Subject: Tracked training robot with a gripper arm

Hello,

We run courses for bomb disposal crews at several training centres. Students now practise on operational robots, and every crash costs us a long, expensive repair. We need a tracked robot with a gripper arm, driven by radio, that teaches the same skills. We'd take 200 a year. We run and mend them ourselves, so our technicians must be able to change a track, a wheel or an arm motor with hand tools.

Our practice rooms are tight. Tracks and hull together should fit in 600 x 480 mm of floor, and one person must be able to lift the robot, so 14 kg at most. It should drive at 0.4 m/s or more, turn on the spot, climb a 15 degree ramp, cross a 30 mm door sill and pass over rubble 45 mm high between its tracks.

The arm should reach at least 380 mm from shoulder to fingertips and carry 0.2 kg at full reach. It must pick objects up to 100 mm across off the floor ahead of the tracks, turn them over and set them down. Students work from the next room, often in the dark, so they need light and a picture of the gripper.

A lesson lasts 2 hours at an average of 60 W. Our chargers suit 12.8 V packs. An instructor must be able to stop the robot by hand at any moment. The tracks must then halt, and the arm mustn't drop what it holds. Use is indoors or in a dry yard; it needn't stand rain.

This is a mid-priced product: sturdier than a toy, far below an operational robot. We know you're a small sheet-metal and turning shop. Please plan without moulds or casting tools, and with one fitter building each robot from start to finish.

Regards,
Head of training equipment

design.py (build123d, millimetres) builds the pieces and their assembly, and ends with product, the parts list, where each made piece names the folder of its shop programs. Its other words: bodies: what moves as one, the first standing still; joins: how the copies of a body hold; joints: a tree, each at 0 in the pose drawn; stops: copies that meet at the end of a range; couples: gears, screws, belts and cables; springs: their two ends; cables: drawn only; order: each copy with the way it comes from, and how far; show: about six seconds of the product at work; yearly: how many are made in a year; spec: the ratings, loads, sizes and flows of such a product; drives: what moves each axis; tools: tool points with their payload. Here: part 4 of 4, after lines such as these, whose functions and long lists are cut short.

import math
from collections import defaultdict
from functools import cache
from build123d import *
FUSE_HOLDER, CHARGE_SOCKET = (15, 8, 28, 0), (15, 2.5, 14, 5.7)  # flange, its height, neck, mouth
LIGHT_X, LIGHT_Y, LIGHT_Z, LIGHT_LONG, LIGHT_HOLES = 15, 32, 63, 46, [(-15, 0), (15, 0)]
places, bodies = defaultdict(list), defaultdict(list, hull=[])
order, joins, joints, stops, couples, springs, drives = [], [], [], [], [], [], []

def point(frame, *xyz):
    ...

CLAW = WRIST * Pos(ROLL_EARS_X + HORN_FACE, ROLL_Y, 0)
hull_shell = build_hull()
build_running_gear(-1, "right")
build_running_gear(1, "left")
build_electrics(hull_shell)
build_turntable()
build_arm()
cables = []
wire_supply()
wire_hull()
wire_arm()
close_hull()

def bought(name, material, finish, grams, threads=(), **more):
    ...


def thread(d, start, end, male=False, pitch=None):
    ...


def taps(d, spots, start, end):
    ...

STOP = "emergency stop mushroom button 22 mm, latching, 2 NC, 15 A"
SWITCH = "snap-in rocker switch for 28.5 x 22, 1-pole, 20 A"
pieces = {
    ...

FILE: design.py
    "Work light": bought("LED light bar 46 mm, 120 deg beam, 12 V 1 W, with brass inserts", "PC", "white plastic", 3, taps(2.5, LIGHT_HOLES, 0, 5)),
    "Stop button body": bought(STOP, "pa6", "black plastic", 14, [thread(22, (0, 0, -0.5), (0, 0, -13), True, 1.5)]),
    "Stop button head": bought(STOP, "pa6", "red plastic", 9),
    "Stop button nut": bought(STOP, "pa6", "grey plastic", 4, [thread(22, (0, 0, 0), (0, 0, 6), False, 1.5)]),
    "Stop button contacts": bought(STOP, "pa6", "grey plastic", 28),
    "Main switch housing": bought(SWITCH, "pa66", "black plastic", 9.4),
    "Main switch rocker": bought(SWITCH, "pa66", "black plastic", 3.1),
    "Fuse holder": bought("panel fuse holder M12 with 5 x 20 slow fuse, 15 A", "pa66", "black plastic", 8, [thread(12, (0, 0, 0), (0, 0, -FUSE_HOLDER[2]), True, 1)]),
    "Charge socket": bought("DC panel socket 5.5 x 2.1, M12, 5 A", "pa66", "black plastic", 5, [thread(12, (0, 0, 0), (0, 0, -CHARGE_SOCKET[2]), True, 1)]),
    "Panel nut": bought("panel nut M12 x 1", "brass", "nickel", 1.5, [thread(12, (0, 0, 0), (0, 0, 3), False, 1)]),
    "Harness grommet": bought("rubber grommet for a 25 mm hole, 25 x 19, 2 mm panel", "rubber", "black rubber", 2.4, flexible=True),
    **{name: bought("black cable tie 3.6 wide, nylon", "pa66", "black plastic", 0.5, flexible=True) for name in ("Upper arm tie", "Forearm tie")},
    "Harness clip": bought("nylon P-clip 9 mm, 10 wide, M3, black", "pa66", "black plastic", 0.7),
    "Lamp grommet": bought("rubber grommet for a 16 mm hole, 16 x 12, 2 mm panel", "rubber", "black rubber", 0.8, flexible=True),
}

product = {
    "name": "Tracked training robot with servo arm and claw",
    "yearly": 200,
    "pieces": pieces,
    "bodies": dict(bodies),
    "joins": joins,
    # Each range is the joint's own; the controller keeps the arm off the tracks, the deck and the floor, and within 45 deg of ahead it stops the shoulder 5 deg below level, above the lamps
    "joints": joints,
    "stops": stops,
    "couples": couples,
    "springs": springs,
    # A servo's lasting torque is a third of its stall: level at full reach with its payload, the shoulder asks 2.5 of its 3 N m.
    # The speeds are the servos' own; the controller ramps each joint to 60 deg/s at most. The turntable's range ends 45 deg inside its servo's stops.
    "drives": drives,
    "tools": [{"on": "Palm bracket-1", "at": point(CLAW, 85, 0, 0), "payload_kg": 0.2}],
    # Battery rail: 12.8 V, 12 Ah, through the 15 A fuse and the main switch (2.5 mm2) to the drive board and the converter (1.5 mm2).
    # Track rail: 12.8 V, 6.4 A, from the drive board through the stop button's first contact and back (1.5 mm2).
    #   Each track motor (2 A rated) has a DRV8871 bridge that limits at 3.2 A, and a 0.75 mm2 pair.
    # Accessory rail: 12.8 V, 1.2 A, behind a 2 A fuse on the drive board, with 0.25 mm2 leads.
    #   Both headlamps (0.25 A each) and the work light (0.1 A) hang on one low-side switch; camera and video transmitter take 0.35 A.
    # Logic rail: 5 V, 0.2 A, from the regulator on the accessory rail, for the controller, the pulse gate and the control receiver.
    # Servo rail: 7 V, 20 A, from the converter to the servo board, which has a fuse for each servo.
    #   Shoulder and elbow stall at 5 A and the turntable at 3.8 A (7 A fuse, 0.5 mm2), the other three at 2.5 A (3.5 A fuse, 0.25 mm2).
    #   Each servo has its own driver and potentiometer, and a three-core lead to its keyed plug; the pulses come over the grey seven-core lead.
    # Stop button: its first contact cuts the tracks' supply. Its second shuts the gate through which all six pulse lines pass, without software.
    #   The gate shuts about 35 ms later, between two pulses, and pull-downs then keep every line low.
    #   The servos have no brakes, so they keep their supply and hold their last position: the arm and its load neither move on nor fall.
    #   The controller reads the same contact, and after a stop or a start sends no pulse until the handset arms it. The main switch cuts everything, with the arm parked.
    # Plugs: leads that differ in their pin-out differ in their plug, so that none goes into a socket where it does harm.
    # Charging: from the socket through a 4 A fuse and a blocking diode on the drive board, to the main fuse (1.5 mm2); the socket's pin is dead. There are no encoders or fans.
    "cables": cables,
    "order": order,
    "show": [
        {"light": True, "move": {"right sprocket": 360, "left sprocket": 360}, "seconds": 1.2, "steady": True},
        {"move": {"upper arm": -8, "forearm": 6, "driven jaw": -15}, "seconds": 0.7},
        {"move": {"driven jaw": 45}, "seconds": 0.6},
        {"move": {"upper arm": 35, "forearm": 20, "wrist": 25}, "seconds": 1},
        {"move": {"turntable": 100, "claw": 80}, "seconds": 1.3},
        {"move": {"upper arm": 5, "forearm": 30, "wrist": -20, "claw": 0}, "seconds": 0.9},
        {"move": {"driven jaw": 0}, "seconds": 0.5},
    ],
    "spec": {"grams": 12400, "volts": 12.8, "watts": 60, "run_hours": 2},
}
